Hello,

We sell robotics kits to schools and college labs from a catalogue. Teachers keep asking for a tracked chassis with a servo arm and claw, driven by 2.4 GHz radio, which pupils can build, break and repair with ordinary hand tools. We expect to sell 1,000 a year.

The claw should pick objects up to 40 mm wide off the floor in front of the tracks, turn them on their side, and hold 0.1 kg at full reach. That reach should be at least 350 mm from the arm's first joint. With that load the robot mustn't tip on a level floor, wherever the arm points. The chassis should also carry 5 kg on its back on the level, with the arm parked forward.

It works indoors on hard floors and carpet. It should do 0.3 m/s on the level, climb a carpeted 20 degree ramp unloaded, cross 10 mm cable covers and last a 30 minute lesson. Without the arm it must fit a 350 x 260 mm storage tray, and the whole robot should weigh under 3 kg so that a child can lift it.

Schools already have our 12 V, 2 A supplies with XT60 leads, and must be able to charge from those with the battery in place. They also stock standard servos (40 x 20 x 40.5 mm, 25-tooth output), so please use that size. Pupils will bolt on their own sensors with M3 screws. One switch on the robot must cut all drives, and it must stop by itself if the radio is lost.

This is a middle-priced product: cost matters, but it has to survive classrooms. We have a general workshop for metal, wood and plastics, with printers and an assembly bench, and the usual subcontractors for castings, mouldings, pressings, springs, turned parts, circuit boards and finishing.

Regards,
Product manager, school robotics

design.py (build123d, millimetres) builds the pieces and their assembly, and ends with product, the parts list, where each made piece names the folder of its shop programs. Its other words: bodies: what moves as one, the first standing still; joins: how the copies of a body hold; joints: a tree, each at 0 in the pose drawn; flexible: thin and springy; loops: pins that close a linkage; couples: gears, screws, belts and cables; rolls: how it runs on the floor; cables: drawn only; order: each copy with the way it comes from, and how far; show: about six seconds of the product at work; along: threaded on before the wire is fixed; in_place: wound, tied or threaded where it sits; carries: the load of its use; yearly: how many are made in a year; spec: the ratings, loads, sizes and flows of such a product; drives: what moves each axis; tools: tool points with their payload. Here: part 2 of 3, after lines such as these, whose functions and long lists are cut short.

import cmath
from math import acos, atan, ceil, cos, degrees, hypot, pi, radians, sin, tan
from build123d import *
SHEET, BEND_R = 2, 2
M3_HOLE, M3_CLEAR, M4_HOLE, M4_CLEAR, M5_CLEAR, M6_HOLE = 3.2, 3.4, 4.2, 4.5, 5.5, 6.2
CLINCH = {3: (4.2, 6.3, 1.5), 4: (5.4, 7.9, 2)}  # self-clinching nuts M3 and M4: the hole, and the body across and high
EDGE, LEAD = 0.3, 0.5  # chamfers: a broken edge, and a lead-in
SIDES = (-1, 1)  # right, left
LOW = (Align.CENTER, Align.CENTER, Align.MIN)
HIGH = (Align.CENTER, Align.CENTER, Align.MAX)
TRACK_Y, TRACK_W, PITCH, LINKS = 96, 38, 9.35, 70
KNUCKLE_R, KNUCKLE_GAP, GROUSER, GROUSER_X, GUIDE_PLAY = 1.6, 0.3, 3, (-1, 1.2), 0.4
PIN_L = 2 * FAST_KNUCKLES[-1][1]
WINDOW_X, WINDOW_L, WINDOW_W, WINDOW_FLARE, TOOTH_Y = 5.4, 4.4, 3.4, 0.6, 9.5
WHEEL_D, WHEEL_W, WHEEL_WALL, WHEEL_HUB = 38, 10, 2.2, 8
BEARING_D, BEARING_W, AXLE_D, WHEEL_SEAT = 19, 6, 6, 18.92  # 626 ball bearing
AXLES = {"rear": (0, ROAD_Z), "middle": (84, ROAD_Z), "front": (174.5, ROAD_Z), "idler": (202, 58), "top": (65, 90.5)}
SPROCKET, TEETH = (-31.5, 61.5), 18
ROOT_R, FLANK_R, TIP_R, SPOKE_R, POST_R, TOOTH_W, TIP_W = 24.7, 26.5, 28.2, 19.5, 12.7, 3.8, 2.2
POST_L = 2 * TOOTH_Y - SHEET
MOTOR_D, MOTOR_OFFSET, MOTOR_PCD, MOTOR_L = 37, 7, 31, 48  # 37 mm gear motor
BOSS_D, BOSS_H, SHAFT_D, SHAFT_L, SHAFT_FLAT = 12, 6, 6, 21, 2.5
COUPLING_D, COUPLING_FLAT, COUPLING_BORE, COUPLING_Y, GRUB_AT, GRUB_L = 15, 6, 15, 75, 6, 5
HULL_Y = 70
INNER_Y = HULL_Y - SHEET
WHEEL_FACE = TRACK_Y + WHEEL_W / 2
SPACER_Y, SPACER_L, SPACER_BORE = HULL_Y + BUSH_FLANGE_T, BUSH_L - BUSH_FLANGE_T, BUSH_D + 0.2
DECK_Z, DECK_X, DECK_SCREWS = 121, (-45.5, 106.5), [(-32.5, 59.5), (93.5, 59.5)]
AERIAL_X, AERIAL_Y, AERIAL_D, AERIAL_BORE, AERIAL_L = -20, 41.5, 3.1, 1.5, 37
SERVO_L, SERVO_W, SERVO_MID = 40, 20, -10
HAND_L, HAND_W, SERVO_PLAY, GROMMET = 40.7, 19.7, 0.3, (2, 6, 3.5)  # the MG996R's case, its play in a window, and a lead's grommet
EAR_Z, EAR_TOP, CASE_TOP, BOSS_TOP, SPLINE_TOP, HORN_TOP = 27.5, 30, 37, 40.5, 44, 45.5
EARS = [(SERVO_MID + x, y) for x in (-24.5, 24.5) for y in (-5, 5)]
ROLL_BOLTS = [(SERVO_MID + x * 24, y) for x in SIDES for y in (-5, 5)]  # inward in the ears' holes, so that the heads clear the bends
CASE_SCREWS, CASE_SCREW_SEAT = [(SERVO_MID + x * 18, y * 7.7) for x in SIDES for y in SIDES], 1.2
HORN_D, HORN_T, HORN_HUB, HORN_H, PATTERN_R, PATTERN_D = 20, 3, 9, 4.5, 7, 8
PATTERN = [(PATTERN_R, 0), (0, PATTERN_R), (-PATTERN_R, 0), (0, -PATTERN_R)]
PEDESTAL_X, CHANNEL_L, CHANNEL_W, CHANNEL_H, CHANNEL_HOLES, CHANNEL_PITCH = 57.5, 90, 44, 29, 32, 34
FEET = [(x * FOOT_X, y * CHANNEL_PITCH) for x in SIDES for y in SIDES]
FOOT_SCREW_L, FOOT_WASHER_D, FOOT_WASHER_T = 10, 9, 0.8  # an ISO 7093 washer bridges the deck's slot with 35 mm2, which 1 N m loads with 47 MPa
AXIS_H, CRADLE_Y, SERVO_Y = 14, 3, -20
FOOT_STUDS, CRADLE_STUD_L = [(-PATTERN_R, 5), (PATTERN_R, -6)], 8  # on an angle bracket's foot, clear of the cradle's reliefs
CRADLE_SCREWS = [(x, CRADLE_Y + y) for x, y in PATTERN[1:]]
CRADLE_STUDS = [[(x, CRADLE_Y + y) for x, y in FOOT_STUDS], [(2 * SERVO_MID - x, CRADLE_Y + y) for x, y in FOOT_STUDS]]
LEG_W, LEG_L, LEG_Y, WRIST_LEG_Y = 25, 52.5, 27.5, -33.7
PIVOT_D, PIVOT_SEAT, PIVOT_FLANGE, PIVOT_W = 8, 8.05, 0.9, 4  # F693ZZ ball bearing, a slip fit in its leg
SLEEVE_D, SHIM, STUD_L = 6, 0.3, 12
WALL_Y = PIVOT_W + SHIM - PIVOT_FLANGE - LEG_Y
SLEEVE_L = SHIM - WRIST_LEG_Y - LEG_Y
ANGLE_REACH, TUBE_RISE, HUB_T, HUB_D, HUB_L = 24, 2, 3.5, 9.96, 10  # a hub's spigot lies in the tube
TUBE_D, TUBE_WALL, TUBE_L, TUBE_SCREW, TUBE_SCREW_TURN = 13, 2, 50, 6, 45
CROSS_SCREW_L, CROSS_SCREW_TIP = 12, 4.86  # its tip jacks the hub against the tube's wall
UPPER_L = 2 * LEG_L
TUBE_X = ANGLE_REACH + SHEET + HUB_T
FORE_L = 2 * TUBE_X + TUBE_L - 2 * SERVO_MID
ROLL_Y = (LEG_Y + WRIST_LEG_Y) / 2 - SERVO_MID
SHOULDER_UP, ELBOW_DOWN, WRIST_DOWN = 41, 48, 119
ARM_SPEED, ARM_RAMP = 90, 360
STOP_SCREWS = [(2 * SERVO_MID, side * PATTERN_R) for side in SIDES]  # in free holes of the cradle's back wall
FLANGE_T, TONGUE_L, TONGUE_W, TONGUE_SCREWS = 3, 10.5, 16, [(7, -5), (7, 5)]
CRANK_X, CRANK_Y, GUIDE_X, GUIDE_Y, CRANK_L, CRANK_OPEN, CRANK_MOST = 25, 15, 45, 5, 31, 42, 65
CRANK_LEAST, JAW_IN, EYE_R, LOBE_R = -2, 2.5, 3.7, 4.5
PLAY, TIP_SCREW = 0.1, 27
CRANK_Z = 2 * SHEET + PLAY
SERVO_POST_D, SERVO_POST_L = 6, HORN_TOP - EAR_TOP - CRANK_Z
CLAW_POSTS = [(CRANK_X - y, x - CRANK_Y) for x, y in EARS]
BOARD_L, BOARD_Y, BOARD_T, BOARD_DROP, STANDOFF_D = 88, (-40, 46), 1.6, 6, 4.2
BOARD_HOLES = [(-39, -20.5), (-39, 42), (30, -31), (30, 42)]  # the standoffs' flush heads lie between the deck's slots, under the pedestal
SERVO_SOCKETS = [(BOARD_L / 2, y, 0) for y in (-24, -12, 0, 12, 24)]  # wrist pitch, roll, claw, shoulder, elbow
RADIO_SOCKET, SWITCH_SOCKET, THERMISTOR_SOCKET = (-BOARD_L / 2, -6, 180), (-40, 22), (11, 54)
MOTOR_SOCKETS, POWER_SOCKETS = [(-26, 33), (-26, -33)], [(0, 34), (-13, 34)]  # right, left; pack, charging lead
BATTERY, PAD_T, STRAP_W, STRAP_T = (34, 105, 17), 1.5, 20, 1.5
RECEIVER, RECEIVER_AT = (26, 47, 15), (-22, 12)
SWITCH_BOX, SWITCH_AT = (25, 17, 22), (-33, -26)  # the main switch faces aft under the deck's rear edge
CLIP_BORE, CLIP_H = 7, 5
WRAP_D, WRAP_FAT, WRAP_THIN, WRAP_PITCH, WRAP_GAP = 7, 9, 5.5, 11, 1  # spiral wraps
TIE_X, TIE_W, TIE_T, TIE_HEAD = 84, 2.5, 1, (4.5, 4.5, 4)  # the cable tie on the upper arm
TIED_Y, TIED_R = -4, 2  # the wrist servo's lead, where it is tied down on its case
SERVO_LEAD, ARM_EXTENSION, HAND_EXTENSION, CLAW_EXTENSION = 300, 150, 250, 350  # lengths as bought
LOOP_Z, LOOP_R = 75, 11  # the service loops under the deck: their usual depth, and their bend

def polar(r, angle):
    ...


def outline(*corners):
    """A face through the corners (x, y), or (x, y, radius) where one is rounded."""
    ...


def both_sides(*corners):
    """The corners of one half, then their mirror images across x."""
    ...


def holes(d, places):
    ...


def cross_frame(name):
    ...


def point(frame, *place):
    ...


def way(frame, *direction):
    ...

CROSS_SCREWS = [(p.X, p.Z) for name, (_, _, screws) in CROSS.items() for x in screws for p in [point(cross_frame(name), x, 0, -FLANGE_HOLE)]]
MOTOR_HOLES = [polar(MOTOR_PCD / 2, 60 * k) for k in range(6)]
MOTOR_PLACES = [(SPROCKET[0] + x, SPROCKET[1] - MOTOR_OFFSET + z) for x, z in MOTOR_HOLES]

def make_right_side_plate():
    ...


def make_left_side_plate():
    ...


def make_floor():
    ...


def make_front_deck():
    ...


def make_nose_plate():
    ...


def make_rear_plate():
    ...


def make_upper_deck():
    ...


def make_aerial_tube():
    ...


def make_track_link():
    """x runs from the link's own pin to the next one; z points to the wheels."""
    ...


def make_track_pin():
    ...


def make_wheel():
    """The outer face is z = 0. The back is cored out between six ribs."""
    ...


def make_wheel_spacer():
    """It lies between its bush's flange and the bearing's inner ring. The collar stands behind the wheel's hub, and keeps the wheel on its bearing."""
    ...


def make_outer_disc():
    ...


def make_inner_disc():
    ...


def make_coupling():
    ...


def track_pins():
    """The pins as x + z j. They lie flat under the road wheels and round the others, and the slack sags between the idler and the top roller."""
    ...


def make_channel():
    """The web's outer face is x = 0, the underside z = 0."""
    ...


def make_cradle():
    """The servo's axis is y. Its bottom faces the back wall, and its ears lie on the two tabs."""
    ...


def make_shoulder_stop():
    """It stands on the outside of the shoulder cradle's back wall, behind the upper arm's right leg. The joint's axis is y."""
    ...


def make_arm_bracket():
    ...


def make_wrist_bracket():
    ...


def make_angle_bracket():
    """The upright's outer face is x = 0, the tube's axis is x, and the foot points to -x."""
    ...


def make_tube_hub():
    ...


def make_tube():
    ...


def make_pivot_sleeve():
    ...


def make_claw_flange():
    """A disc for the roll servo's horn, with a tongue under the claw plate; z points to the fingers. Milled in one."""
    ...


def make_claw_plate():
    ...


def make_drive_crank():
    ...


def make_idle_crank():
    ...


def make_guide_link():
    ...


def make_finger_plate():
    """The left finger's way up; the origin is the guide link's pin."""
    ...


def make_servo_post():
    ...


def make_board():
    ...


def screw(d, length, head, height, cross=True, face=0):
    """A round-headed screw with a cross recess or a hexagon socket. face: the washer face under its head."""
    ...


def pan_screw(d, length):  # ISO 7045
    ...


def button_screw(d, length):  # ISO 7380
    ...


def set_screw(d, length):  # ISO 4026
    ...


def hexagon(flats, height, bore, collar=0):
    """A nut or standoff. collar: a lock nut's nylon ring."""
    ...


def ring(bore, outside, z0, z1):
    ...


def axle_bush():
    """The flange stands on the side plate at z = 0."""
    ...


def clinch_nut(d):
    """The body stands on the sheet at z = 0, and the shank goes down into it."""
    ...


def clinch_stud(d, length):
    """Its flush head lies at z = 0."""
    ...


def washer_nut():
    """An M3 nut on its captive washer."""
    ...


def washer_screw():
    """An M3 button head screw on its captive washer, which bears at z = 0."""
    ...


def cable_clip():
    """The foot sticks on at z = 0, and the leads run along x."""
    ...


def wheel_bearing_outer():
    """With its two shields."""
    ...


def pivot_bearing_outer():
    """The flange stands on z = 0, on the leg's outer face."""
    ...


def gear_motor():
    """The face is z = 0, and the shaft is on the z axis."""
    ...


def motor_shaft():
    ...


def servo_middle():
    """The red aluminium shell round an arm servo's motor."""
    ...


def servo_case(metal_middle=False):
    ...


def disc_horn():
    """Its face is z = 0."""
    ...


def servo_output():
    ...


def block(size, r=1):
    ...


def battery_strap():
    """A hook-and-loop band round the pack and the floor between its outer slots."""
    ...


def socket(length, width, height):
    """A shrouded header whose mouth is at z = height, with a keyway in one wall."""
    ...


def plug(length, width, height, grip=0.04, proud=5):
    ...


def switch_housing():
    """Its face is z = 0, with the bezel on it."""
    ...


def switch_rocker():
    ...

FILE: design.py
def cable_tie():
    """It lies round a bracket's leg, whose outer face is y = 0, and round the wrap on that face."""
    half = LEG_W / 2
    with BuildSketch() as held:
        with BuildLine():
            Polyline((0, half), (-SHEET, half), (-SHEET, -half), (0, -half))
            CenterArc((WRAP_FAT / 2, 0), WRAP_FAT / 2, -60, 120)
            for side in SIDES:
                x, y = polar(WRAP_FAT / 2, 60 * side)
                Line((0, side * half), (WRAP_FAT / 2 + x, y))
        make_face()
    with BuildPart() as tie:
        with BuildSketch(Plane.YZ):
            offset(held.sketch, TIE_T)
            add(held.sketch, mode=Mode.SUBTRACT)
        extrude(amount=TIE_W / 2, both=True)
        with Locations((0, -SHEET / 2, -half)):  # head
            Box(*TIE_HEAD, align=HIGH)
    return tie.part


def wrist_tie():
    """It lies round the wrist servo, whose axis is y, and round the lead on top of it"""
    half, top, hump = HAND_W / 2, SERVO_Y + CASE_TOP, SERVO_Y + CASE_TOP + 2
    over = [(TIED_Y + side * TIED_R, half + 2 * TIED_R) for side in SIDES]
    held = outline((SERVO_Y, -half), (SERVO_Y, half), *over, (top, half), (hump, 8.5), (hump, -8.5), (top, -half))
    with BuildPart() as tie:
        with BuildSketch(Plane.YZ):
            offset(held, TIE_T)
            add(held, mode=Mode.SUBTRACT)
        extrude(amount=TIE_W / 2, both=True)
        with Locations((0, top - TIE_HEAD[1], half + TIE_T)):  # head
            Box(*TIE_HEAD, align=LOW)
    return tie.part


def xt60_body():
    """The mouth is at z = 16."""
    with BuildPart() as body:
        with BuildSketch():
            shell = add(outline(*both_sides((7.8, 4.1, 0.6), (-5, 4.1), (-7.8, 1.5))))
        extrude(amount=16)
        with BuildSketch():  # rim
            offset(shell, 0.5)
        extrude(amount=1)
        with BuildSketch(Plane.XZ.offset(4.1), Plane.XZ.offset(-4.6)):  # a tongue over each side of the cap
            Trapezoid(6, 1.2, 50, rotation=180, align=(Align.CENTER, Align.MIN))
        extrude(amount=0.5)
        with Locations(*[(1, side * 4.1, 3.3) for side in SIDES]):  # sunk panels
            Box(10.5, 0.4, 2.6, mode=Mode.SUBTRACT)
        with BuildSketch(Plane.XY.offset(16)):
            add(outline(*both_sides((6.9, 3.2), (-4.6, 3.2), (-6.9, 1.1))))
            holes(3.5, [(-3.6, 0), (3.6, 0)])
            holes(1.2, [(x, side * 3.2) for x in (-1.5, 1.5) for side in SIDES])  # guide ribs
        extrude(amount=-8, mode=Mode.SUBTRACT)
    return body.part


def xt60_cap():
    with BuildPart() as cap:
        with BuildSketch():
            RectangleRounded(15.6, 8.2, 2)
        with BuildSketch(Plane.XY.offset(-9)):
            RectangleRounded(13, 7, 2)
        loft()
        with Locations(*[(0, 0, z) for z in (-3.5, -5.2, -6.9)]):  # grip ribs
            Box(8, 8.2, 0.8)
        with Locations(*[(side * 3.4, 0) for side in SIDES]):  # for the leads
            Cylinder(1.6, 9, align=HIGH, mode=Mode.SUBTRACT)
    return cap.part


# ---------------------------------------------------------------- places

def at(place, up=(0, 0, 1)):
    return Plane(place, z_dir=up).location


def outward(side, place, y, turn=0):
    """On the right or left side, y from the middle, with z pointing outward."""
    return Plane((place[0], side * y, place[1]), x_dir=(-side, 0, 0), z_dir=(0, side, 0)).location * Rot(0, 0, turn)


def around(frame, places, z):
    return [frame * Pos(x, y, z) for x, y in places]


def side_entry(place, size):
    """A socket that lies on the board, with its mouth at the edge."""
    x, y, turn = place
    return BOARD * Pos(x, y, BOARD_T + size[1] / 2) * Rot(0, 0, turn) * Plane.YZ.location * Pos(0, 0, -size[2])


FLIP = Rot(180, 0, 0)
PINS = track_pins()
LINK_PLACES = [Location((a.real, side * TRACK_Y, a.imag), (0, -degrees(cmath.phase(b - a)), 0)) for side in SIDES for a, b in zip(PINS, PINS[1:])]
PIN_PLACES = [outward(side, (p.real, p.imag), TRACK_Y + PIN_L / 2) for side in SIDES for p in PINS[:LINKS]]
WINDOW_ANGLE = degrees(cmath.phase(min((a + (b - a) * WINDOW_X / PITCH for a, b in zip(PINS, PINS[1:])), key=lambda p: p.real) - complex(*SPROCKET))) % (360 / TEETH)
SPROCKETS = [outward(-1, SPROCKET, 0, WINDOW_ANGLE + 80), outward(1, SPROCKET, 0, 120 - WINDOW_ANGLE)]
INNER_DISC, OUTER_DISC = TRACK_Y - TOOTH_Y - SHEET / 2, TRACK_Y + TOOTH_Y - SHEET / 2
POSTS = [polar(POST_R, 120 * k) for k in range(3)]
WHEELS = [outward(side, axle, 0) for side in SIDES for axle in AXLES.values()]
WHEEL_NAMES = [f"{side} {name} wheel" for side in ("right", "left") for name in AXLES]

PEDESTAL = Pos(PEDESTAL_X, 0, DECK_Z + SHEET)
BOARD = Pos(PEDESTAL_X, 0, DECK_Z - BOARD_DROP) * FLIP
SIGNAL_SIZE, SWITCH_SIZE, MOTOR_SIZE, POWER_SIZE = (9.9, 6, 7), (7.4, 6, 7), (7.9, 8.5, 9.4), (10.2, 5.2, 10)  # JST XH 3-way and 2-way, JST VH, XT30
SERVO_SIZE, SERVO_PROUD = (9.5, 4.3, 7), 9  # for a 2.54 mm servo plug, 7.9 x 2.7 x 14
THERMISTOR_SIZE, THERMISTOR_PORT = (5.9, 4.5, 6), BOARD * Pos(*THERMISTOR_SOCKET, BOARD_T)  # JST PH 2-way
SERVO_PORTS = [side_entry(place, SERVO_SIZE) for place in SERVO_SOCKETS]
RADIO_PORT, SWITCH_PORT = side_entry(RADIO_SOCKET, SIGNAL_SIZE), BOARD * Pos(*SWITCH_SOCKET, BOARD_T) * Rot(0, 0, 90)
SWITCH = Plane((*SWITCH_AT, DECK_Z - SWITCH_BOX[1] / 2), x_dir=(0, 1, 0), z_dir=(-1, 0, 0)).location
PACK = cross_frame("floor") * Pos(0, 0, PAD_T)
CHARGE_PLUG = Plane((-62, -39.5, 96.5), x_dir=(sin(radians(25)), 0, cos(radians(25))), z_dir=(-cos(radians(25)), 0, sin(radians(25)))).location
CLIPS = [Location((-4, -INNER_Y, 73), (-90, 0, 0)), Pos(97, 46, DECK_Z) * FLIP]  # for the charging lead, and for the servo leads

SHOULDER = PEDESTAL * Pos(CHANNEL_HOLES, -CRADLE_Y, CHANNEL_H + AXIS_H)
UPPER = SHOULDER * Rot(0, -SHOULDER_UP, 0)
UPPER_END, TIE = UPPER * Pos(UPPER_L, 0, 0), UPPER * Pos(TIE_X, LEG_Y, 0)
ELBOW = UPPER_END * Rot(0, ELBOW_DOWN, 0)
WRIST = ELBOW * Pos(FORE_L, 0, 0)
HAND = WRIST * Rot(0, WRIST_DOWN, 0)
CLAW = HAND * Pos(LEG_L - EAR_Z + HORN_TOP, ROLL_Y, 0)
ACROSS = Rot(-90, 0, 0)  # turns z to the joint's axis
CRADLES, BRACKETS = [SHOULDER, ELBOW, WRIST], [UPPER, UPPER_END, HAND]
SERVOS = [*[c * Pos(0, SERVO_Y, 0) * ACROSS for c in CRADLES], CLAW * Plane.YZ.location * Pos(0, 0, -HORN_TOP),
          CLAW * Pos(CRANK_X, -CRANK_Y, CRANK_Z - HORN_TOP) * Rot(0, 0, 90)]
CRANKS = [CLAW * Pos(CRANK_X, side * CRANK_Y, 0) * Rot(0, 0, side * CRANK_OPEN) for side in SIDES]
GUIDES = [CLAW * Pos(GUIDE_X, side * GUIDE_Y, 0) * Rot(0, 0, side * CRANK_OPEN) for side in SIDES]
FINGERS = [g * Pos(CRANK_L, 0, 0) * Rot(0, 0, -side * CRANK_OPEN) for side, g in zip(SIDES, GUIDES)]
HORNS = [*[b * Pos(0, SERVO_Y + HORN_TOP, 0) * ACROSS for b in BRACKETS], CLAW * Plane.YZ.location, CRANKS[0] * Pos(0, 0, CRANK_Z)]
PIVOTS = [b * at((0, y, 0), (0, -1, 0)) for b, y in zip(BRACKETS, (-LEG_Y, -LEG_Y, WRIST_LEG_Y))]
WALL_NUTS = [c * Pos(0, WALL_Y + SHEET, 0) * ACROSS for c in CRADLES]
TUBE = ELBOW * Pos(TUBE_X, CRADLE_Y, TUBE_RISE)
ANGLES = [TUBE * Pos(-HUB_T, 0, 0), TUBE * Pos(TUBE_L + HUB_T, 0, 0) * Rot(0, 0, 180)]
HUBS = [a * Rot(0, 90, 0) * Rot(0, 0, turn) for a, turn in zip(ANGLES, (180, 90))]
CROSS_HOLES = [TUBE * Rot(TUBE_SCREW_TURN, 0, 0) * Pos(x, 0, 0) for x in (TUBE_SCREW, TUBE_L - TUBE_SCREW)]
CRADLE_BOLTS = [p for c, bolts in zip(CRADLES, (CRADLE_SCREWS, *CRADLE_STUDS)) for p in around(c, bolts, SHEET - AXIS_H)]
WEB_BOLTS = [*around(PEDESTAL * Pos(0, 0, CHANNEL_H / 2) * Rot(0, -90, 0), PATTERN[::2], 0), *around(UPPER * Pos(LEG_L, 0, 0) * Rot(0, -90, 0), PATTERN, 0)]
EAR_BOLTS = [place * Rot(0, 0, 90) for s in SERVOS[:3] for place in around(s, EARS[1::2] + EARS[::2], 0)]  # each servo's lower pair first
# Claw pivots: the idle crank, two guide links on the plate, two on the fingers, two cranks on the fingers; each with its nut's seat
LINK_SEAT = -SHEET - 2 * PLAY
CLAW_PIVOTS = [(CRANKS[1], 0), *[(g, LINK_SEAT) for g in GUIDES], *[(f, LINK_SEAT) for f in FINGERS], *[(c * Pos(CRANK_L, 0, 0), -PLAY) for c in CRANKS]]
PIVOT_HEAD = CRANK_Z + SHEET + PLAY

if __name__ == "__main__":
    link, pin, wheel, spacer = make_track_link(), make_track_pin(), make_wheel(), make_wheel_spacer()
    channel, cradle, arm_bracket, angle_bracket = make_channel(), make_cradle(), make_arm_bracket(), make_angle_bracket()
    inner_disc, outer_disc, coupling, hub, horn = make_inner_disc(), make_outer_disc(), make_coupling(), make_tube_hub(), disc_horn()
    guide, finger, post, aerial = make_guide_link(), make_finger_plate(), make_servo_post(), make_aerial_tube()
    motor, shaft, red_case, red_middle, black_case, output = gear_motor(), motor_shaft(), servo_case(True), servo_middle(), servo_case(), servo_output()
    wheel_outer, wheel_inner, bush = wheel_bearing_outer(), ring(AXLE_D, 10.2, 0, BEARING_W), axle_bush()
    pivot_outer, pivot_inner = pivot_bearing_outer(), ring(3, 4.8, PIVOT_FLANGE - PIVOT_W, PIVOT_FLANGE)
    m3 = {length: pan_screw(3, length) for length in (5, 6, 8, 14, 16)}
    button6, button8, ear_screw, centre_screw, roll_nut = button_screw(3, 6), button_screw(3, 8), button_screw(4, 10), pan_screw(5, 10), washer_nut()
    axle_screw, deck_screw, truss_screw = screw(AXLE_D, 40, 12, 3.4, face=9.5), screw(4, 6, 7, 1.6), screw(3, 8, 6.9, 1.9)
    grub, cross_screw, stud, cradle_stud = set_screw(4, GRUB_L), set_screw(3, CROSS_SCREW_L), set_screw(3, STUD_L), clinch_stud(3, CRADLE_STUD_L)
    case_screw, clinch3, clinch4, shim, clip = screw(2, 6, 3.4, 1.2), clinch_nut(3), clinch_nut(4), ring(3.05, SLEEVE_D, -SHIM, 0), cable_clip()
    nut3, nut4, nut6, lock_nut = hexagon(5.5, 2.4, 3), hexagon(7, 3.2, 4), hexagon(10, 5.2, 6), hexagon(5.5, 2.4, 3, collar=1.6)
    sprocket_post, standoff, claw_spacer = hexagon(4.7, POST_L, 3), ring(3, STANDOFF_D, 0, SHEET + BOARD_DROP), ring(M3_HOLE, 7, 0, SHEET)
    foot_screw = washer_screw()
    servo_socket, servo_plug = socket(*SERVO_SIZE), plug(*SERVO_SIZE, proud=SERVO_PROUD)
    motor_socket, motor_plug, power_socket, power_plug = socket(*MOTOR_SIZE), plug(*MOTOR_SIZE), socket(*POWER_SIZE), plug(*POWER_SIZE)
    assembly = Compound(children=[
        Pos(0, -HULL_Y, 0) * make_right_side_plate(),  # Right side plate-1
        Pos(0, HULL_Y, 0) * make_left_side_plate(),  # Left side plate-1
        cross_frame("floor") * make_floor(),  # Floor-1
        cross_frame("front deck") * make_front_deck(),  # Front deck-1
        cross_frame("nose") * make_nose_plate(),  # Nose plate-1
        cross_frame("rear") * make_rear_plate(),  # Rear plate-1
        Pos(0, 0, DECK_Z) * make_upper_deck(),  # Upper deck-1
        *[outward(side, place, HULL_Y) * m3[6] for side in SIDES for place in CROSS_SCREWS],  # Hull screw
        *[outward(side, place, INNER_Y - SHEET) * FLIP * clinch3 for side in SIDES for place in CROSS_SCREWS],  # Hull nut
        *[Pos(x, side * y, DECK_Z + SHEET) * deck_screw for x, y in DECK_SCREWS for side in SIDES],  # Deck screw
        *[Pos(x, side * y, DECK_Z - SHEET) * FLIP * clinch4 for side in SIDES for x, y in DECK_SCREWS],  # Deck nut
        *[Pos(AERIAL_X, side * AERIAL_Y, DECK_Z - SHEET) * aerial for side in SIDES],  # Aerial tube

        *[outward(side, SPROCKET, INNER_Y) * motor for side in SIDES],  # Gear motor
        *[outward(side, place, HULL_Y) * m3[5] for side in SIDES for place in MOTOR_PLACES[::2]],  # Motor screw
        *[s * Pos(0, 0, INNER_Y) * shaft for s in SPROCKETS],  # Motor shaft
        *[s * Pos(0, 0, COUPLING_Y) * coupling for s in SPROCKETS],  # Coupling
        *[s * at((-SHAFT_FLAT - GRUB_L, 0, COUPLING_Y + GRUB_AT), (-1, 0, 0)) * grub for s in SPROCKETS],  # Set screw
        *[s * Pos(0, 0, INNER_DISC) * inner_disc for s in SPROCKETS],  # Inner sprocket disc
        *[s * Pos(0, 0, OUTER_DISC) * outer_disc for s in SPROCKETS],  # Outer sprocket disc
        *[p * sprocket_post for s in SPROCKETS for p in around(s, POSTS, INNER_DISC + SHEET)],  # Sprocket post
        *[p * m3[6] for s in SPROCKETS for p in (*around(s, POSTS, OUTER_DISC + SHEET), *around(s * FLIP, POSTS, -INNER_DISC))],  # Sprocket screw
        *[s * Pos(0, 0, OUTER_DISC + SHEET) * centre_screw for s in SPROCKETS],  # Centre screw
        *[w * Pos(0, 0, WHEEL_FACE) * wheel for w in WHEELS],  # Wheel
        *[w * Pos(0, 0, WHEEL_FACE - BEARING_W) * wheel_outer for w in WHEELS],  # Wheel bearing outer ring
        *[w * Pos(0, 0, WHEEL_FACE - BEARING_W) * wheel_inner for w in WHEELS],  # Wheel bearing inner ring
        *[w * Pos(0, 0, SPACER_Y) * spacer for w in WHEELS],  # Wheel spacer
        *[w * Pos(0, 0, HULL_Y) * bush for w in WHEELS],  # Axle bush
        *[w * Pos(0, 0, WHEEL_FACE) * axle_screw for w in WHEELS],  # Axle screw
        *[w * Pos(0, 0, INNER_Y) * FLIP * nut6 for w in WHEELS],  # Axle nut
        *[place * link for place in LINK_PLACES],  # Track link
        *[place * pin for place in PIN_PLACES],  # Track pin

        cross_frame("floor") * block((*BATTERY[:2], PAD_T), EDGE),  # Battery pad-1
        PACK * block(BATTERY),  # Battery-1
        PACK * battery_strap(),  # Battery strap-1
        CHARGE_PLUG * xt60_body(),  # Charging plug-1
        CHARGE_PLUG * xt60_cap(),  # Charging plug cap-1
        Pos(RECEIVER_AT[0], RECEIVER_AT[1], DECK_Z) * FLIP * block(RECEIVER),  # Receiver-1
        SWITCH * switch_housing(),  # Main switch-1
        SWITCH * switch_rocker(),  # Main switch rocker-1
        *[p * clip for p in CLIPS],  # Cable clip
        TIE * cable_tie(),  # Cable tie-1
        WRIST * Pos(SERVO_MID, 0, 0) * wrist_tie(),  # Wrist tie-1
        BOARD * make_board(),  # Controller board-1
        *[p * standoff for p in around(BOARD, BOARD_HOLES, -SHEET - BOARD_DROP)],  # Board standoff
        *[p * m3[6] for p in around(BOARD, BOARD_HOLES, BOARD_T)],  # Board screw
        *[p * servo_socket for p in SERVO_PORTS],  # Servo socket
        *[p * servo_plug for p in SERVO_PORTS[:2]],  # Hand extension lead
        SERVO_PORTS[2] * servo_plug,  # Claw extension lead-1
        *[p * servo_plug for p in SERVO_PORTS[3:]],  # Arm extension lead
        RADIO_PORT * socket(*SIGNAL_SIZE),  # Signal socket-1
        RADIO_PORT * plug(*SIGNAL_SIZE),  # Signal plug-1
        SWITCH_PORT * socket(*SWITCH_SIZE),  # Switch socket-1
        SWITCH_PORT * plug(*SWITCH_SIZE),  # Switch plug-1
        THERMISTOR_PORT * socket(*THERMISTOR_SIZE),  # Thermistor socket-1
        THERMISTOR_PORT * plug(*THERMISTOR_SIZE),  # Thermistor plug-1
        *[p * motor_socket for p in around(BOARD, MOTOR_SOCKETS, BOARD_T)],  # Motor socket
        *[p * motor_plug for p in around(BOARD, MOTOR_SOCKETS, BOARD_T)],  # Motor plug
        *[p * power_socket for p in around(BOARD, POWER_SOCKETS, BOARD_T)],  # Battery socket
        *[p * power_plug for p in around(BOARD, POWER_SOCKETS, BOARD_T)],  # Battery plug

        *[PEDESTAL * Rot(0, 0, turn) * channel for turn in (0, 180)],  # Pedestal channel
        *[p * FLIP * foot_screw for p in around(PEDESTAL, FEET, -SHEET)],  # Foot screw
        *[p * nut3 for p in around(PEDESTAL, FEET, SHEET)],  # Foot nut
        *[p * Pos(0, 0, SHEET) * m3[8] for p in WEB_BOLTS],  # Web screw
        *[p * FLIP * Pos(0, 0, SHEET) * nut3 for p in WEB_BOLTS],  # Web nut
        *[c * cradle for c in CRADLES],  # Servo cradle
        *[p * clinch3 for p in WALL_NUTS],  # Wall nut
        SHOULDER * make_shoulder_stop(),  # Shoulder stop-1
        *[p * button6 for p in around(WALL_NUTS[0], STOP_SCREWS, 0)],  # Stop screw
        *[p * button8 for p in CRADLE_BOLTS[:3]],  # Cradle screw
        *[p * FLIP * cradle_stud for p in CRADLE_BOLTS[3:]],  # Cradle stud
        *[p * FLIP * Pos(0, 0, 2 * SHEET) * nut3 for p in CRADLE_BOLTS],  # Cradle nut
        *[s * red_case for s in SERVOS[:2]],  # Arm servo case
        *[s * red_middle for s in SERVOS[:2]],  # Arm servo middle case
        *[h * Pos(0, 0, -HORN_TOP) * output for h in HORNS[:2]],  # Arm servo output
        *[s * black_case for s in SERVOS[2:]],  # Hand servo case
        *[p * FLIP * case_screw for s in SERVOS[2:] for p in around(s, CASE_SCREWS, CASE_SCREW_SEAT)],  # Hand servo case screw
        *[h * Pos(0, 0, -HORN_TOP) * output for h in HORNS[2:]],  # Hand servo output
        *[p * Pos(0, 0, EAR_TOP) * ear_screw for p in EAR_BOLTS],  # Ear screw
        *[p * Pos(0, 0, EAR_Z - SHEET) * FLIP * nut4 for p in EAR_BOLTS],  # Ear nut
        *[h * horn for h in HORNS],  # Horn
        *[h * button6 for h in HORNS],  # Spline screw
        *[p * m3[5] for h in HORNS[:3] for p in around(h, PATTERN, SHEET)],  # Horn screw
        UPPER * arm_bracket,  # Arm bracket-1
        UPPER_END * Rot(0, 180, 0) * arm_bracket,  # Arm bracket-2
        *[p * pivot_outer for p in PIVOTS],  # Pivot bearing outer ring
        *[p * pivot_inner for p in PIVOTS],  # Pivot bearing inner ring
        *[p * FLIP * Pos(0, 0, STUD_L - CLINCH[3][2]) * stud for p in WALL_NUTS[:2]],  # Pivot stud
        *[p * Pos(0, 0, PIVOT_FLANGE - PIVOT_W) * shim for p in PIVOTS[:2]],  # Pivot shim
        *[p * Pos(0, 0, PIVOT_FLANGE) * nut3 for p in PIVOTS[:2]],  # Pivot nut
        *[a * angle_bracket for a in ANGLES],  # Angle bracket
        *[h * hub for h in HUBS],  # Tube hub
        *[p * m3[5] for a in ANGLES for p in around(a * Rot(0, -90, 0), PATTERN, SHEET)],  # Hub screw
        TUBE * Rot(TUBE_SCREW_TURN, 0, 0) * Rot(0, 90, 0) * Rot(0, 0, 180) * make_tube(),  # Forearm tube-1
        *[p * Pos(0, 0, CROSS_SCREW_L - CROSS_SCREW_TIP) * cross_screw for p in CROSS_HOLES],  # Cross screw
        HAND * make_wrist_bracket(),  # Wrist bracket-1
        PIVOTS[2] * Pos(0, 0, PIVOT_FLANGE - PIVOT_W - SLEEVE_L) * make_pivot_sleeve(),  # Pivot sleeve-1
        PIVOTS[2] * Pos(0, 0, PIVOT_FLANGE) * m3[14],  # Wrist pivot screw-1
        *[p * FLIP * m3[8] for p in around(SERVOS[3], ROLL_BOLTS, EAR_Z - SHEET)],  # Roll servo screw
        *[p * roll_nut for p in around(SERVOS[3], ROLL_BOLTS, EAR_TOP)],  # Roll servo nut

        HORNS[3] * make_claw_flange(),  # Claw flange-1
        *[p * m3[6] for p in around(HORNS[3], PATTERN[1::2], FLANGE_T)],  # Flange screw
        CLAW * make_claw_plate(),  # Claw plate-1
        *[p * m3[5] for p in around(CLAW, TONGUE_SCREWS, SHEET)],  # Tongue screw
        *[p * post for p in around(CLAW, CLAW_POSTS, -SERVO_POST_L)],  # Servo post
        *[p * button6 for p in around(CLAW, CLAW_POSTS, SHEET)],  # Post screw
        *[p * FLIP * truss_screw for p in around(SERVOS[4], EARS, EAR_Z)],  # Claw servo screw
        HORNS[4] * make_drive_crank(),  # Drive crank-1
        *[p * m3[5] for p in around(HORNS[4], PATTERN[::2], SHEET)],  # Crank screw
        CRANKS[1] * Pos(0, 0, CRANK_Z) * make_idle_crank(),  # Idle crank-1
        *[p * Pos(0, 0, SHEET) * claw_spacer for p in (CRANKS[1], *GUIDES)],  # Claw spacer
        *[g * Pos(0, 0, z) * guide for g in GUIDES for z in (CRANK_Z, -SHEET - PLAY)],  # Guide link
        *[f * Pos(0, 0, SHEET) * turn * Pos(0, 0, z) * finger for f, turn in zip(FINGERS, (FLIP, Pos())) for z in (-SHEET, 0)],  # Finger plate
        *[f * Pos(TIP_SCREW, 0, 2 * SHEET) * m3[8] for f in FINGERS],  # Tip screw
        *[f * Pos(TIP_SCREW, 0, 0) * FLIP * nut3 for f in FINGERS],  # Tip nut
        *[p * Pos(0, 0, PIVOT_HEAD) * m3[14] for p, _ in CLAW_PIVOTS],  # Claw screw
        *[p * Pos(0, 0, seat) * FLIP * lock_nut for p, seat in CLAW_PIVOTS],  # Claw nut
    ])


# ---------------------------------------------------------------- product

def n(name, first=1, last=None):
    """The names of that piece's copies from first to last."""
    return [f"{name}-{k}" for k in range(first, (last or first) + 1)]


def made(folder, material="aluminium 5052-H32", finish="#202124 anodised aluminium", **more):
    return {"folder": folder, "material": material, "finish": finish, **more}


def thread(d, a, b, male=False):
    return {"male": male, "d": d, "pitch": {3: 0.5, 4: 0.7, 5: 0.8, 6: 1}[d], "from": list(a), "to": list(b)}


def tapped(d, places, z0, z1):
    return [thread(d, (x, y, z0), (x, y, z1)) for x, y in places]


def hinge(name, on, moves, frame, axis=(0, 0, 1), **more):
    return {"name": name, "type": "hinge", "on": on, "moves": moves, "at": frame.position, "axis": way(frame, *axis), **more}


def put(copies, frame=Pos(), direction=(0, 0, 1), travel=20):
    return {"put": copies, "from": way(frame, *direction), "travel": travel}


def group(name, *steps):
    return {"group": name, "steps": list(steps)}


UP, DOWN, LEFT, RIGHT, AHEAD, BACK = (0, 0, 1), (0, 0, -1), (0, 1, 0), (0, -1, 0), (1, 0, 0), (-1, 0, 0)
BLACK = {"finish": "blackened steel"}
MOTOR = "37 mm gear motor 8 V 150 rpm, 0.2 N m rated, 3 A stall"
ARM_SERVO = "digital servo DS3230, 30 kg cm, 40 x 20 x 40.5, metal gears 373:1, 4.8 to 6.8 V, 2.5 A stall, 300 mm lead"
HAND_SERVO = "servo MG996R, 40.7 x 19.7, metal gears, 4.8 to 7.2 V, 1.4 A stall, 300 mm lead"
MAIN_SWITCH = "rocker switch 12 V 6 A in a self-adhesive housing, with lead"
PIVOT_BEARING = "flanged ball bearing F693ZZ 3 x 8 x 4"
CHARGING_PLUG = "XT60H plug with cap, 30 A"
OUTPUT = {"finish": "brass", "material": "brass", "grams": 2, "threads": tapped(3, [(0, 0)], SPLINE_TOP, SPLINE_TOP - 6)}


def side_steps(k, plate):
    """A side plate with its motor and sprocket, and that side's wheels on their axles."""
    s, first = SPROCKETS[k], 5 * k + 1
    return [
        *[group(WHEEL_NAMES[i - 1], {"put": n("Wheel", i)}, put([*n("Wheel bearing outer ring", i), *n("Wheel bearing inner ring", i)], s, UP, 8),
                put(n("Axle screw", i), s, UP, 42), put(n("Wheel spacer", i), s, DOWN, 36), put(n("Axle bush", i), s, DOWN, 36)) for i in range(first, first + 5)],
        group(f"sprocket {k + 1}", {"put": n("Inner sprocket disc", k + 1)}, put(n("Sprocket post", 3 * k + 1, 3 * k + 3), s),
              put(n("Sprocket screw", 6 * k + 4, 6 * k + 6), s, DOWN, 8), put(n("Outer sprocket disc", k + 1), s), put(n("Sprocket screw", 6 * k + 1, 6 * k + 3), s, UP, 8),
              put(n("Coupling", k + 1), s, DOWN, 22), put(n("Centre screw", k + 1), s, UP, 12)),
        group(f"side {k + 1}", {"put": n(plate)}, put(n("Deck nut", 2 * k + 1, 2 * k + 2), direction=DOWN, travel=5),
              put([*n("Gear motor", k + 1), *n("Motor shaft", k + 1)], s, DOWN, 24),
              put(n("Motor screw", 3 * k + 1, 3 * k + 3), s, UP, 7), put([f"@sprocket {k + 1}"], s, UP, 45), put(n("Set screw", k + 1), s, BACK, 6))]


def servo_steps(k, servo):
    """A cradle takes its servo and horn while a spanner has room at its ends. Each nut comes straight down and is only held; its screw is driven from the open side."""
    c = CRADLES[k]
    ears = [step for first in (4 * k + 1, 4 * k + 3) for step in (put(n("Ear nut", first, first + 1), c, UP, 25), put(n("Ear screw", first, first + 1), c, LEFT, 12))]
    return [put(servo, c, UP, 28), *ears, put(n("Horn", k + 1), c, LEFT, 6)]


def cradle_group(k, *steps):
    return group(f"cradle {k + 1}", {"put": n("Servo cradle", k + 1)}, put(n("Wall nut", k + 1), CRADLES[k], LEFT, 5), *steps)


def cross_group(name, k, *steps):
    """A cross plate with its four clinch nuts."""
    return group(name.lower(), {"put": n(name)}, put(n("Hull nut", 2 * k + 1, 2 * k + 2), direction=LEFT, travel=5),
                 put(n("Hull nut", 2 * k + 9, 2 * k + 10), direction=RIGHT, travel=5), *steps)


def pivot_group(k, head, behind):
    """A pivot is stacked on the bench: its screw or its stud and nut, the bearing, and the shim or sleeve that lies behind it."""
    c = CRADLES[k]
    return group(f"pivot {k + 1}", {"put": head[:1]}, *[put([nut], c, RIGHT, 6) for nut in head[1:]],
                 put([*n("Pivot bearing outer ring", k + 1), *n("Pivot bearing inner ring", k + 1)], c, LEFT), put([behind], c, LEFT))


def pivot_steps(k):
    """A U-bracket is fixed to its horn. Its pivot is screwed in through the other leg, until the stack is tight."""
    c = CRADLES[k]
    return [put(n("Spline screw", k + 1), c, LEFT, 10), put(n("Horn screw", 4 * k + 1, 4 * k + 4), c, LEFT, 7), put([f"@pivot {k + 1}"], c, RIGHT)]


def arm_servo(k):
    return [*n("Arm servo case", k), *n("Arm servo middle case", k), *n("Arm servo output", k)]


def hand_case(k):
    return [*n("Hand servo case", k), *n("Hand servo case screw", 4 * k - 3, 4 * k)]


def hand_servo(k):
    return [*hand_case(k), *n("Hand servo output", k)]


def driven(turns):
    """Both sprockets make that many turns, and every wheel runs with the tracks."""
    mm = turns * TEETH * PITCH
    return {"roll": mm, "right track": 360 * turns, "left track": 360 * turns, **{name: degrees(2 * mm / WHEEL_D) for name in WHEEL_NAMES}}


def course(stations):
    """Stations (body, place) or (body, place, direction); a missing direction follows from the neighbours."""
    places = [Vector(s[1]) for s in stations]
    legs = [(b - a).normalized() for a, b in zip(places, places[1:])]
    return [(s[0], p, (Vector(s[2]) if s[2:] else a + b).normalized()) for s, p, a, b in zip(stations, places, [legs[0], *legs], [*legs, legs[-1]])]


def span(start, end):
    """The line that a lead takes from one station to the next."""
    (_, a, out), (_, b, into) = start, end
    reach = (b - a).length / 3
    return Edge.make_bezier(a, a + out * reach, b - into * reach, b)

def cable(d, finish, stations):
    return {"d": d, "finish": finish, "through": [list(s) for s in course(stations)]}


def ribbon(colours, stations):
    """A three-core servo lead, its cores side by side."""
    across, cores = Vector(UP), [[] for _ in colours]
    for body, place, ahead in course(stations):
        across = (across - ahead * across.dot(ahead)).normalized()
        for k, core in enumerate(cores):
            core.append((body, place + across * CORE_D * (1 - k), ahead))
    return [cable(CORE_D, f"{colour} plastic", core) for colour, core in zip(colours, cores)]


def spiral_wrap(sizes, stations):
    """A wrap, with its diameter for each span. Its turns are short sleeves, and a span that swings across a joint is one plain sleeve"""
    sleeves = []
    for d, (body, a, out), (other, b, into) in zip(sizes, stations, stations[1:]):
        line = span((body, a, out), (other, b, into))
        turns, gap = round(line.length / WRAP_PITCH), WRAP_GAP / line.length
        ends = [[(body, line @ t, line % t) for t in (k / turns + gap / 2, (k + 1) / turns - gap / 2)] for k in range(turns)]
        sleeves += [cable(d, "black plastic", sleeve) for sleeve in (ends if body == other else [[(body, a, out), (other, b, into)]])]
    return sleeves


def grommet(body, k):
    return body, point(SERVOS[k], SERVO_MID + (SERVO_L if k < 2 else HAND_L) / 2 + GROMMET[0], 0, 4), way(SERVOS[k], *AHEAD)


def to_plug(k, lift, low):
    """From the deck's cable way down through a service loop that hangs to low, through the clip, forward over the front deck, and back into that servo's plug."""
    end, lane = point(SERVO_PORTS[k], 0, 0, SERVO_SIZE[2] + SERVO_PROUD), 2 - k
    loop = [("frame", (73 + side * LOOP_R, 49 + 2 * lane, z), heading)
            for side, z, heading in ((-1, 98, DOWN), (-1, low + LOOP_R, DOWN), (0, low, AHEAD), (1, low + LOOP_R, UP), (1, 100, UP))]
    clip = [("frame", point(CLIPS[1], x, 0.6 * lane, CLIP_H), AHEAD) for x in (-3, 3)]
    return [*loop, *clip, ("frame", (117, 43, 109 + lift)), ("frame", (130, end.Y + 11, 106 + lift)), ("frame", (122, end.Y, end.Z), BACK), ("frame", end, BACK)]


def servo_lead(colours, stations, k, lift, extension):
    """A servo's lead with its extension, at their full length: what the way to plug k leaves over hangs in the service loop."""
    laid = course([*stations, *to_plug(k, lift, LOOP_Z)])
    spare = SERVO_LEAD + extension - sum(span(a, b).length for a, b in zip(laid, laid[1:]))
    return ribbon(colours, [*stations, *to_plug(k, lift, LOOP_Z - spare / 2)])


def to_power_plug(k, pole):
    x, y = POWER_SOCKETS[k]
    return "frame", point(BOARD, x + pole * 2.5, y, BOARD_T + POWER_SIZE[2] + 5), UP


CORE_D, POLES = 1.3, ((1, "#c8281e plastic"), (-1, "black plastic"))
ARM_COLOURS, HAND_COLOURS = ("white", "red", "black"), ("orange", "red", "brown")
LOWER_WRAP = course([("upper arm", (172, -8, 177)), ("upper arm", (143, 12, 169), (-0.68, 0.71, -0.18)), ("frame", (80, 49, 120), (-0.45, -0.25, -0.86))])
UPPER_WRAP = course([("forearm", (292, 34, 213)), ("forearm", (262, 34, 226)), ("forearm", (225, 35, 230)),
                     ("upper arm", point(TIE, 0, WRAP_FAT / 2, 0), way(TIE, -1, 0, 0.3)), ("upper arm", (120, 34, 202)),
                     ("frame", (58, 40, 172)), ("frame", (50, 50, 147)), ("frame", (64, 50, 119))])
CLAW_WRAP = course([("claw", (226, 21, 158), (0.7, 0.6, -0.39)), ("wrist", (301, 35, 186), (0.35, -0.15, 0.92)), ("wrist", (302, 35, 203))])
# The wrist servo's lead loops up inside the circle that the roll servo swings on, is tied down on its case, and crosses to the wrap behind the fork's sweep
WRIST_LOOP = [("forearm", point(WRIST, *place), way(WRIST, *heading)) for place, heading in (
    ((19, -12, 7), (0, 0.5, 1)), ((11, -7, 16), (-1, 0.3, 0.1)), ((SERVO_MID, TIED_Y, HAND_W / 2 + TIED_R), BACK), ((-23, 10, 14), (-0.3, 1, 0)), ((-27, 28, 9), (-0.3, 0.8, -0.5)))]
PITCH_LIMITS = {"speed": ARM_SPEED, "ramp": ARM_RAMP}
EXTENSIONS = [*n("Hand extension lead", 1, 2), "Claw extension lead-1", *n("Arm extension lead", 1, 2)]

product = {
    "name": "Tracked chassis with servo arm",
    "yearly": 1000,
    "pieces": {
        "Right side plate": made("right_side_plate"),
        "Left side plate": made("left_side_plate"),
        "Floor": made("floor"),
        "Front deck": made("front_deck"),
        "Nose plate": made("nose_plate"),
        "Rear plate": made("rear_plate"),
        "Upper deck": made("upper_deck"),
        "Aerial tube": made("aerial_tube", "PVC", "#b5282c plastic"),
        "Coupling": made("coupling", "aluminium 6061-T6", "aluminium"),
        "Inner sprocket disc": made("inner_sprocket_disc"),
        "Outer sprocket disc": made("outer_sprocket_disc"),
        "Wheel": made("wheel", "acetal (POM)", "black plastic"),
        "Wheel spacer": made("wheel_spacer", "PA6", "#e4dfcc plastic"),
        "Track link": made("track_link", "PA6", "#202226 plastic"),
        "Track pin": made("track_pin", "stainless steel 304", "stainless steel"),
        "Controller board": made("controller_board", "FR4", "black plastic"),
        "Pedestal channel": made("pedestal_channel"),
        "Servo cradle": made("servo_cradle"),
        "Shoulder stop": made("shoulder_stop"),
        "Arm bracket": made("arm_bracket"),
        "Angle bracket": made("angle_bracket"),
        "Tube hub": made("tube_hub", "aluminium 6061-T6", "aluminium"),
        "Forearm tube": made("forearm_tube", "aluminium 6063-T6", "aluminium"),
        "Wrist bracket": made("wrist_bracket"),
        "Pivot sleeve": made("pivot_sleeve", "brass C360", "brass"),
        "Claw flange": made("claw_flange", "aluminium 6061-T6"),
        "Claw plate": made("claw_plate"),
        "Servo post": made("servo_post", "aluminium 6061-T6"),
        "Drive crank": made("drive_crank"),
        "Idle crank": made("idle_crank"),
        "Guide link": made("guide_link"),
        "Finger plate": made("finger_plate"),

        "Gear motor": {"bought": MOTOR, "finish": "zinc steel", "material": "steel", "grams": 165, "threads": tapped(3, [(x, y - MOTOR_OFFSET) for x, y in MOTOR_HOLES], 0, -4)},
        "Motor shaft": {"bought": MOTOR, "finish": "steel", "material": "steel", "grams": 5.5},
        "Arm servo case": {"bought": ARM_SERVO, "finish": "black plastic", "material": "PA6", "grams": 50},
        "Arm servo middle case": {"bought": ARM_SERVO, "finish": "#d8281e paint", "material": "aluminium", "grams": 8},
        "Arm servo output": {"bought": ARM_SERVO, **OUTPUT},
        "Hand servo case": {"bought": HAND_SERVO, "finish": "black plastic", "material": "PA6", "grams": 54},
        "Hand servo case screw": {"bought": HAND_SERVO, "finish": "zinc steel", "material": "steel", "grams": 0.2},
        "Hand servo output": {"bought": HAND_SERVO, **OUTPUT},
        "Horn": {"bought": "aluminium servo disc horn 25T, 20 mm, four M3 on a 14 mm circle", "finish": "aluminium", "material": "aluminium", "threads": tapped(3, PATTERN, 0, -HORN_T)},
        "Wheel bearing outer ring": {"bought": "BEARING 626"},
        "Wheel bearing inner ring": {"bought": "BEARING 626"},
        "Pivot bearing outer ring": {"bought": PIVOT_BEARING, "finish": "steel", "material": "bearing steel", "grams": 0.7},
        "Pivot bearing inner ring": {"bought": PIVOT_BEARING, "finish": "steel", "material": "bearing steel", "grams": 0.3},
        "Battery": {"bought": "lithium polymer battery 2S 7.4 V 2200 mAh 20 A, with protection and balancing board, and a 10k thermistor on its own lead",
                    "finish": "black plastic", "material": "plastic", "grams": 120},
        "Battery pad": {"bought": "self-adhesive non-slip battery pad 34 x 105 x 1.5", "finish": "black rubber", "material": "rubber"},
        "Battery strap": {"bought": "hook-and-loop strap 20 mm", "finish": "black fabric", "material": "fabric", "grams": 3, "flexible": True},
        "Charging plug": {"bought": CHARGING_PLUG, "finish": "#eaa42a plastic", "material": "PA6", "grams": 3},
        "Charging plug cap": {"bought": CHARGING_PLUG, "finish": "dark grey plastic", "material": "PA6", "grams": 1},
        "Receiver": {"bought": "2.4 GHz radio receiver, serial output, two aerials, 5 V 0.1 A", "finish": "black plastic", "material": "ABS", "grams": 15},
        "Cable clip": {"bought": "self-adhesive cable clip for 6 to 7 mm", "finish": "black plastic", "material": "PA6", "grams": 0.3},
        "Cable tie": {"bought": "cable tie 2.5 x 100", "finish": "black plastic", "material": "PA6", "grams": 0.3, "flexible": True},
        "Wrist tie": {"bought": "cable tie 2.5 x 150", "finish": "black plastic", "material": "PA6", "grams": 0.4, "flexible": True},
        "Main switch": {"bought": MAIN_SWITCH, "finish": "black plastic", "material": "ABS", "grams": 7},
        "Main switch rocker": {"bought": MAIN_SWITCH, "finish": "black plastic", "material": "PA6", "grams": 1},
        "Servo socket": {"bought": "servo header 3-way 2.54 mm, side entry, keyed shroud, 3 A", "finish": "black plastic", "material": "PA6", "grams": 0.4},
        **{f"{name} extension lead": {"bought": f"servo extension lead {length} mm, 22 AWG, keyed plug and JR socket, 3 A", "finish": "black plastic", "material": "PA6", "grams": 0.5}
           for name, length in (("Hand", HAND_EXTENSION), ("Claw", CLAW_EXTENSION), ("Arm", ARM_EXTENSION))},
        "Thermistor socket": {"bought": "JST PH 2-way socket, 2 A", "finish": "black plastic", "material": "PA6", "grams": 0.2},
        "Thermistor plug": {"bought": "JST PH 2-way plug, 2 A", "finish": "black plastic", "material": "PA6", "grams": 0.1},
        "Switch socket": {"bought": "JST XH 2-way socket, 3 A", "finish": "black plastic", "material": "PA6", "grams": 0.3},
        "Switch plug": {"bought": "JST XH 2-way plug, 3 A", "finish": "black plastic", "material": "PA6", "grams": 0.2},
        "Signal socket": {"bought": "JST XH 3-way side-entry socket, 3 A", "finish": "black plastic", "material": "PA6", "grams": 0.4},
        "Signal plug": {"bought": "JST XH 3-way plug, 3 A", "finish": "black plastic", "material": "PA6", "grams": 0.3},
        "Motor socket": {"bought": "JST VH 2-way socket, 10 A", "finish": "black plastic", "material": "PA6", "grams": 0.6},
        "Motor plug": {"bought": "JST VH 2-way plug, 10 A", "finish": "black plastic", "material": "PA6", "grams": 0.6},
        "Battery socket": {"bought": "XT30 board socket, 15 A", "finish": "black plastic", "material": "PA6", "grams": 1},
        "Battery plug": {"bought": "XT30 plug, 15 A", "finish": "black plastic", "material": "PA6", "grams": 1},
        "Sprocket post": {"bought": "hexagon standoff M3 x 17, female both ends", "finish": "brass", "material": "brass", "threads": tapped(3, [(0, 0)], 0, POST_L)},
        "Board standoff": {"bought": "STANDOFF M3x8"},
        "Foot screw": {"bought": "button head screw M3 x 10 with captive washer 9 x 0.8", **BLACK, "material": "steel",
                       "threads": [thread(3, (0, 0, 0), (0, 0, FOOT_WASHER_T - FOOT_SCREW_L), True)]},
        "Claw spacer": {"bought": "nylon spacer 3.2 x 7 x 2", "finish": "black plastic", "material": "PA6"},
        "Axle screw": {"bought": "truss head screw M6 x 40, cross recess", "finish": "stainless steel", "material": "stainless steel", "threads": [thread(6, (0, 0, 0), (0, 0, -40), True)]},
        "Deck screw": {"bought": "wafer head screw M4 x 6, cross recess", "finish": "stainless steel", "material": "stainless steel", "threads": [thread(4, (0, 0, 0), (0, 0, -6), True)]},
        "Axle bush": {"bought": "flanged steel spacer bush 6.2 x 8 x 25, flange 11 x 1", **BLACK, "material": "steel"},
        # The claw's pivots have lock nuts, and every other screw goes in with medium thread locker. An axle is drawn to 3 N m, which clamps it with 2.5 kN
        "Axle nut": {"bought": "ISO4032 M6"},
        "Hull screw": {"bought": "ISO7045 M3x6"},
        "Hull nut": {"bought": "CLINCH M3"},
        "Deck nut": {"bought": "CLINCH M4"},
        "Wall nut": {"bought": "CLINCH M3"},
        "Motor screw": {"bought": "ISO7045 M3x5"},
        "Set screw": {"bought": "ISO4026 M4x5"},
        "Sprocket screw": {"bought": "ISO7045 M3x6"},
        "Centre screw": {"bought": "ISO7045 M5x10"},
        "Board screw": {"bought": "ISO7045 M3x6"},
        "Foot nut": {"bought": "ISO4032 M3", **BLACK},
        "Web screw": {"bought": "ISO7045 M3x8", **BLACK},
        "Web nut": {"bought": "ISO4032 M3", **BLACK},
        "Cradle screw": {"bought": "ISO7380 M3x8", **BLACK},
        "Cradle stud": {"bought": "STUD M3x8", **BLACK},
        "Cradle nut": {"bought": "ISO4032 M3", **BLACK},
        "Stop screw": {"bought": "ISO7380 M3x6", **BLACK},
        "Ear screw": {"bought": "ISO7380 M4x10", **BLACK},
        "Ear nut": {"bought": "ISO4032 M4", **BLACK},
        "Spline screw": {"bought": "ISO7380 M3x6", **BLACK},
        "Horn screw": {"bought": "ISO7045 M3x5", **BLACK},
        "Pivot stud": {"bought": "ISO4026 M3x12", **BLACK},
        "Pivot shim": {"bought": "shim washer 3 x 6 x 0.3", "finish": "steel", "material": "steel"},
        "Pivot nut": {"bought": "ISO4032 M3", **BLACK},
        "Wrist pivot screw": {"bought": "ISO7045 M3x14", **BLACK},
        "Hub screw": {"bought": "ISO7045 M3x5", **BLACK},
        "Cross screw": {"bought": "ISO4026 M3x12", **BLACK},
        "Roll servo screw": {"bought": "ISO7045 M3x8", **BLACK},
        "Roll servo nut": {"bought": "hexagon nut M3 with captive washer", **BLACK, "material": "steel", "threads": tapped(3, [(0, 0)], 0.5, 2.9)},
        "Flange screw": {"bought": "ISO7045 M3x6", **BLACK},
        "Tongue screw": {"bought": "ISO7045 M3x5", **BLACK},
        "Post screw": {"bought": "ISO7380 M3x6", **BLACK},
        "Claw servo screw": {"bought": "truss head screw M3 x 8, cross recess", **BLACK, "material": "steel", "threads": [thread(3, (0, 0, 0), (0, 0, -8), True)]},
        "Crank screw": {"bought": "ISO7045 M3x5", **BLACK},
        "Tip screw": {"bought": "ISO7045 M3x8"},
        "Tip nut": {"bought": "ISO4032 M3"},
        "Claw screw": {"bought": "ISO7045 M3x14"},
        "Claw nut": {"bought": "ISO10511 M3"},
    },
    "bodies": {
        "frame": n("Right side plate"),
        **{f"{side} sprocket": [*(f"{name}-{k + 1}" for name in ("Motor shaft", "Coupling", "Set screw", "Inner sprocket disc", "Outer sprocket disc", "Centre screw")),
                                *n("Sprocket post", 3 * k + 1, 3 * k + 3), *n("Sprocket screw", 6 * k + 1, 6 * k + 6)] for k, side in enumerate(("right", "left"))},
        **{f"{side} chain": [copy for name in ("Track link", "Track pin") for copy in n(name, k * LINKS + 1, (k + 1) * LINKS)] for k, side in enumerate(("right", "left"))},
        **{name: [*n("Wheel", k + 1), *n("Wheel bearing outer ring", k + 1)] for k, name in enumerate(WHEEL_NAMES)},
        "upper arm": [*n("Arm bracket", 1, 2), *n("Web screw", 3, 6), *n("Web nut", 3, 6), *n("Arm servo output", 1, 2), *n("Horn", 1, 2), *n("Spline screw", 1, 2),
                      *n("Horn screw", 1, 8), *n("Pivot bearing outer ring", 1, 2), "Cable tie-1"],
        "forearm": [*n("Servo cradle", 2, 3), *n("Cradle stud", 1, 4), *n("Cradle nut", 4, 7), "Arm servo case-2", "Arm servo middle case-2", *hand_case(1),
                    *n("Ear screw", 5, 12), *n("Ear nut", 5, 12), *n("Pivot bearing inner ring", 2, 3), "Pivot stud-2", "Pivot nut-2", "Pivot sleeve-1", "Wrist pivot screw-1",
                    *n("Wall nut", 2, 3), "Pivot shim-2", *n("Angle bracket", 1, 2), *n("Tube hub", 1, 2), *n("Hub screw", 1, 8), "Forearm tube-1", *n("Cross screw", 1, 2),
                    "Wrist tie-1"],
        "wrist": ["Wrist bracket-1", "Hand servo output-1", "Horn-3", "Spline screw-3", *n("Horn screw", 9, 12), "Pivot bearing outer ring-3", *hand_case(2),
                  *n("Roll servo screw", 1, 4), *n("Roll servo nut", 1, 4)],
        "claw": ["Hand servo output-2", "Horn-4", "Spline screw-4", "Claw flange-1", *n("Flange screw", 1, 2), "Claw plate-1", *n("Tongue screw", 1, 2),
                 *n("Servo post", 1, 4), *n("Post screw", 1, 4), *n("Claw servo screw", 1, 4), *hand_case(3), *n("Claw spacer", 1, 3), *n("Claw screw", 1, 3), *n("Claw nut", 1, 3)],
        "drive crank": ["Hand servo output-3", "Horn-5", "Spline screw-5", "Drive crank-1", *n("Crank screw", 1, 2)],
        "idle crank": ["Idle crank-1"],
        "right guide": n("Guide link", 1, 2),
        "left guide": n("Guide link", 3, 4),
        **{f"{side} finger": [*n("Finger plate", 2 * k + 1, 2 * k + 2), *n("Tip screw", k + 1), *n("Tip nut", k + 1),
                              *(f"Claw {what}-{i + k}" for what in ("screw", "nut") for i in (4, 6))] for k, side in enumerate(("right", "left"))},
    },
    "joins": [
        *[[f"Wheel bearing outer ring-{k}", f"Wheel-{k}", "press"] for k in range(1, 11)],
        *[[f"Track pin-{k}", f"Track link-{k}", "press"] for k in range(1, 2 * LINKS + 1)],
        *[[f"Track pin-{first + (k + 1) % LINKS}", f"Track link-{first + k}", "linked"] for first in (1, LINKS + 1) for k in range(LINKS)],
        *[[f"Hull nut-{k + 1}", ("Floor-1", "Front deck-1", "Nose plate-1", "Rear plate-1")[k // 2 % 4], "press"] for k in range(16)],
        *[[f"Deck nut-{k + 1}", ("Right side plate-1", "Left side plate-1")[k // 2], "press"] for k in range(4)],
        *[[standoff, "Upper deck-1", "press"] for standoff in n("Board standoff", 1, 4)],
        *[[f"Wall nut-{k}", f"Servo cradle-{k}", "press"] for k in (1, 2, 3)],
        *[[f"Cradle stud-{k}", f"Servo cradle-{c}", "press"] for k, c in enumerate((2, 2, 3, 3), 1)],
        # A pivot bearing slides into its leg with retaining compound; its flange and the clamped inner ring keep it there
        *[[f"Pivot bearing outer ring-{k}", bracket, "glue"] for k, bracket in enumerate((*n("Arm bracket", 1, 2), "Wrist bracket-1"), 1)],
        *[[tube, "Upper deck-1", "glue"] for tube in n("Aerial tube", 1, 2)],
        ["Receiver-1", "Upper deck-1", "glue"], ["Battery pad-1", "Floor-1", "glue"], ["Cable clip-1", "Right side plate-1", "glue"], ["Cable clip-2", "Upper deck-1", "glue"],
        ["Main switch-1", "Upper deck-1", "glue"], ["Battery strap-1", "Battery-1", "tie"], ["Battery strap-1", "Floor-1", "tie"],
        ["Cable tie-1", "Arm bracket-2", "tie"], ["Wrist tie-1", "Hand servo case-1", "tie"],
        *[join for kind, count in (("Signal", 1), ("Switch", 1), ("Thermistor", 1), ("Motor", 2), ("Battery", 2)) for k in range(1, count + 1)
          for join in ([f"{kind} socket-{k}", "Controller board-1", "solder"], [f"{kind} plug-{k}", f"{kind} socket-{k}", "press"])],
        *[join for k, lead in enumerate(EXTENSIONS, 1)
          for join in ([f"Servo socket-{k}", "Controller board-1", "solder"], [lead, f"Servo socket-{k}", "press"])],
    ],
    "joints": [
        *[hinge(f"{side} track", "frame", f"{side} sprocket", Pos(SPROCKET[0], y * TRACK_Y, SPROCKET[1]), LEFT) for side, y in zip(("right", "left"), SIDES)],
        *[hinge(name, "frame", name, Pos(point(w, 0, 0, TRACK_Y)), LEFT) for name, w in zip(WHEEL_NAMES, WHEELS)],
        # A track runs round its wheels link by link: the sprocket's teeth drive it, and it turns the wheels.
        *[{"name": f"{side} chain float", "type": "slide", "on": "frame", "moves": f"{side} chain", "at": (AXLES["middle"][0], y * TRACK_Y, GROUSER), "axis": LEFT,
           "range": [-GUIDE_PLAY, GUIDE_PLAY]} for side, y in zip(("right", "left"), SIDES)],
        # On a level floor the robot bears the loaded arm anywhere in this range, at the speeds and ramps under "limits". On a slope the claw is kept ahead of the shoulder.
        # The shoulder's range ends at upright, just short of its fixed stop.
        hinge("shoulder", "frame", "upper arm", SHOULDER, RIGHT, range=[-SHOULDER_UP, 90 - SHOULDER_UP]),
        hinge("elbow", "upper arm", "forearm", ELBOW, RIGHT, range=[ELBOW_DOWN - 120, ELBOW_DOWN + 60]),
        hinge("wrist pitch", "forearm", "wrist", WRIST, RIGHT, range=[0, 180]),
        hinge("wrist roll", "wrist", "claw", CLAW, AHEAD, range=[-90, 90]),
        hinge("claw", "claw", "drive crank", HORNS[4], DOWN, range=[CRANK_LEAST - CRANK_OPEN, CRANK_MOST - CRANK_OPEN]),
        hinge("idle crank", "claw", "idle crank", CRANKS[1] * Pos(0, 0, CRANK_Z), DOWN),
        *[hinge(f"{side} guide", "claw", f"{side} guide", g) for side, g in zip(("right", "left"), GUIDES)],
        *[hinge(f"{side} finger", crank, f"{side} finger", c * Pos(CRANK_L, 0, CRANK_Z)) for side, crank, c in zip(("right", "left"), ("drive crank", "idle crank"), CRANKS)],
    ],
    "loops": [{"between": [f"{side} finger", f"{side} guide"], "at": f.position, "axis": way(f, *UP)} for side, f in zip(("right", "left"), FINGERS)],
    "couples": [{"follows": "idle crank", "drive": "claw", "ratio": -1, "between": ["Idle crank-1", "Drive crank-1"]}],
    "rolls": {"along": AHEAD, "wheels": []},
    # A servo is rated at half its stall torque. Held level, the arm loads the shoulder with 0.98 N m, and with 0.1 kg in the claw with 1.37.
    # "speed" is the motor's own. The controller ramps every move of the three pitch axes within "limits", also when the radio is lost.
    # Up to upright, where the shoulder's stop is, all three together would lift the bow at 610 degrees a second squared, and tip the robot by a dead stop
    # from 113 degrees a second. The controller drives the tracks only with the claw ahead of the shoulder.
    "drives": [
        *[{"joint": f"{side} track", "by": [f"Gear motor-{k + 1}", f"Motor shaft-{k + 1}"], "rated": 0.2, "peak": 0.8, "speed": 900} for k, side in enumerate(("right", "left"))],
        *[{"joint": joint, "by": [f"Arm servo case-{k + 1}", f"Arm servo output-{k + 1}"], "rated": 1.45, "peak": 2.9, "speed": 300, "limits": PITCH_LIMITS}
          for k, joint in enumerate(("shoulder", "elbow"))],
        *[{"joint": joint, "by": [f"Hand servo case-{k + 1}", f"Hand servo output-{k + 1}"], "rated": 0.45, "peak": 1, "speed": 350, **more}
          for k, (joint, more) in enumerate((("wrist pitch", {"limits": PITCH_LIMITS}), ("wrist roll", {}), ("claw", {})))],
    ],
    "tools": [{"on": "Claw plate-1", "at": point(CLAW, GUIDE_X + CRANK_L * cos(radians(CRANK_OPEN)) + TIP_SCREW, 0, SHEET), "payload_kg": 0.1}],
    "order": [
        *side_steps(0, "Right side plate"), *side_steps(1, "Left side plate"),
        cross_group("Floor", 0, put(["Battery pad-1"]), put(["Battery-1"]), {"put": ["Battery strap-1"], "in_place": "threaded"}),
        cross_group("Front deck", 1), cross_group("Nose plate", 2), cross_group("Rear plate", 3),
        {"put": ["@side 1"]}, put(["Cable clip-1"], direction=LEFT),
        *[put([f"@{name}"], direction=LEFT) for name in ("floor", "rear plate", "front deck", "nose plate")],
        put(n("Hull screw", 1, 8), direction=RIGHT, travel=7), put(["@side 2"], direction=LEFT, travel=60), put(n("Hull screw", 9, 16), direction=LEFT, travel=7),
        *[put([f"@{name}"], w, UP, 45) for name, w in zip(WHEEL_NAMES, WHEELS)], put(n("Axle nut", 1, 5), direction=LEFT, travel=9), put(n("Axle nut", 6, 10), direction=RIGHT, travel=9),
        *[{"put": n("Track link", 1, 2 * LINKS)[k::2], "in_place": "wound"} for k in (0, 1)],
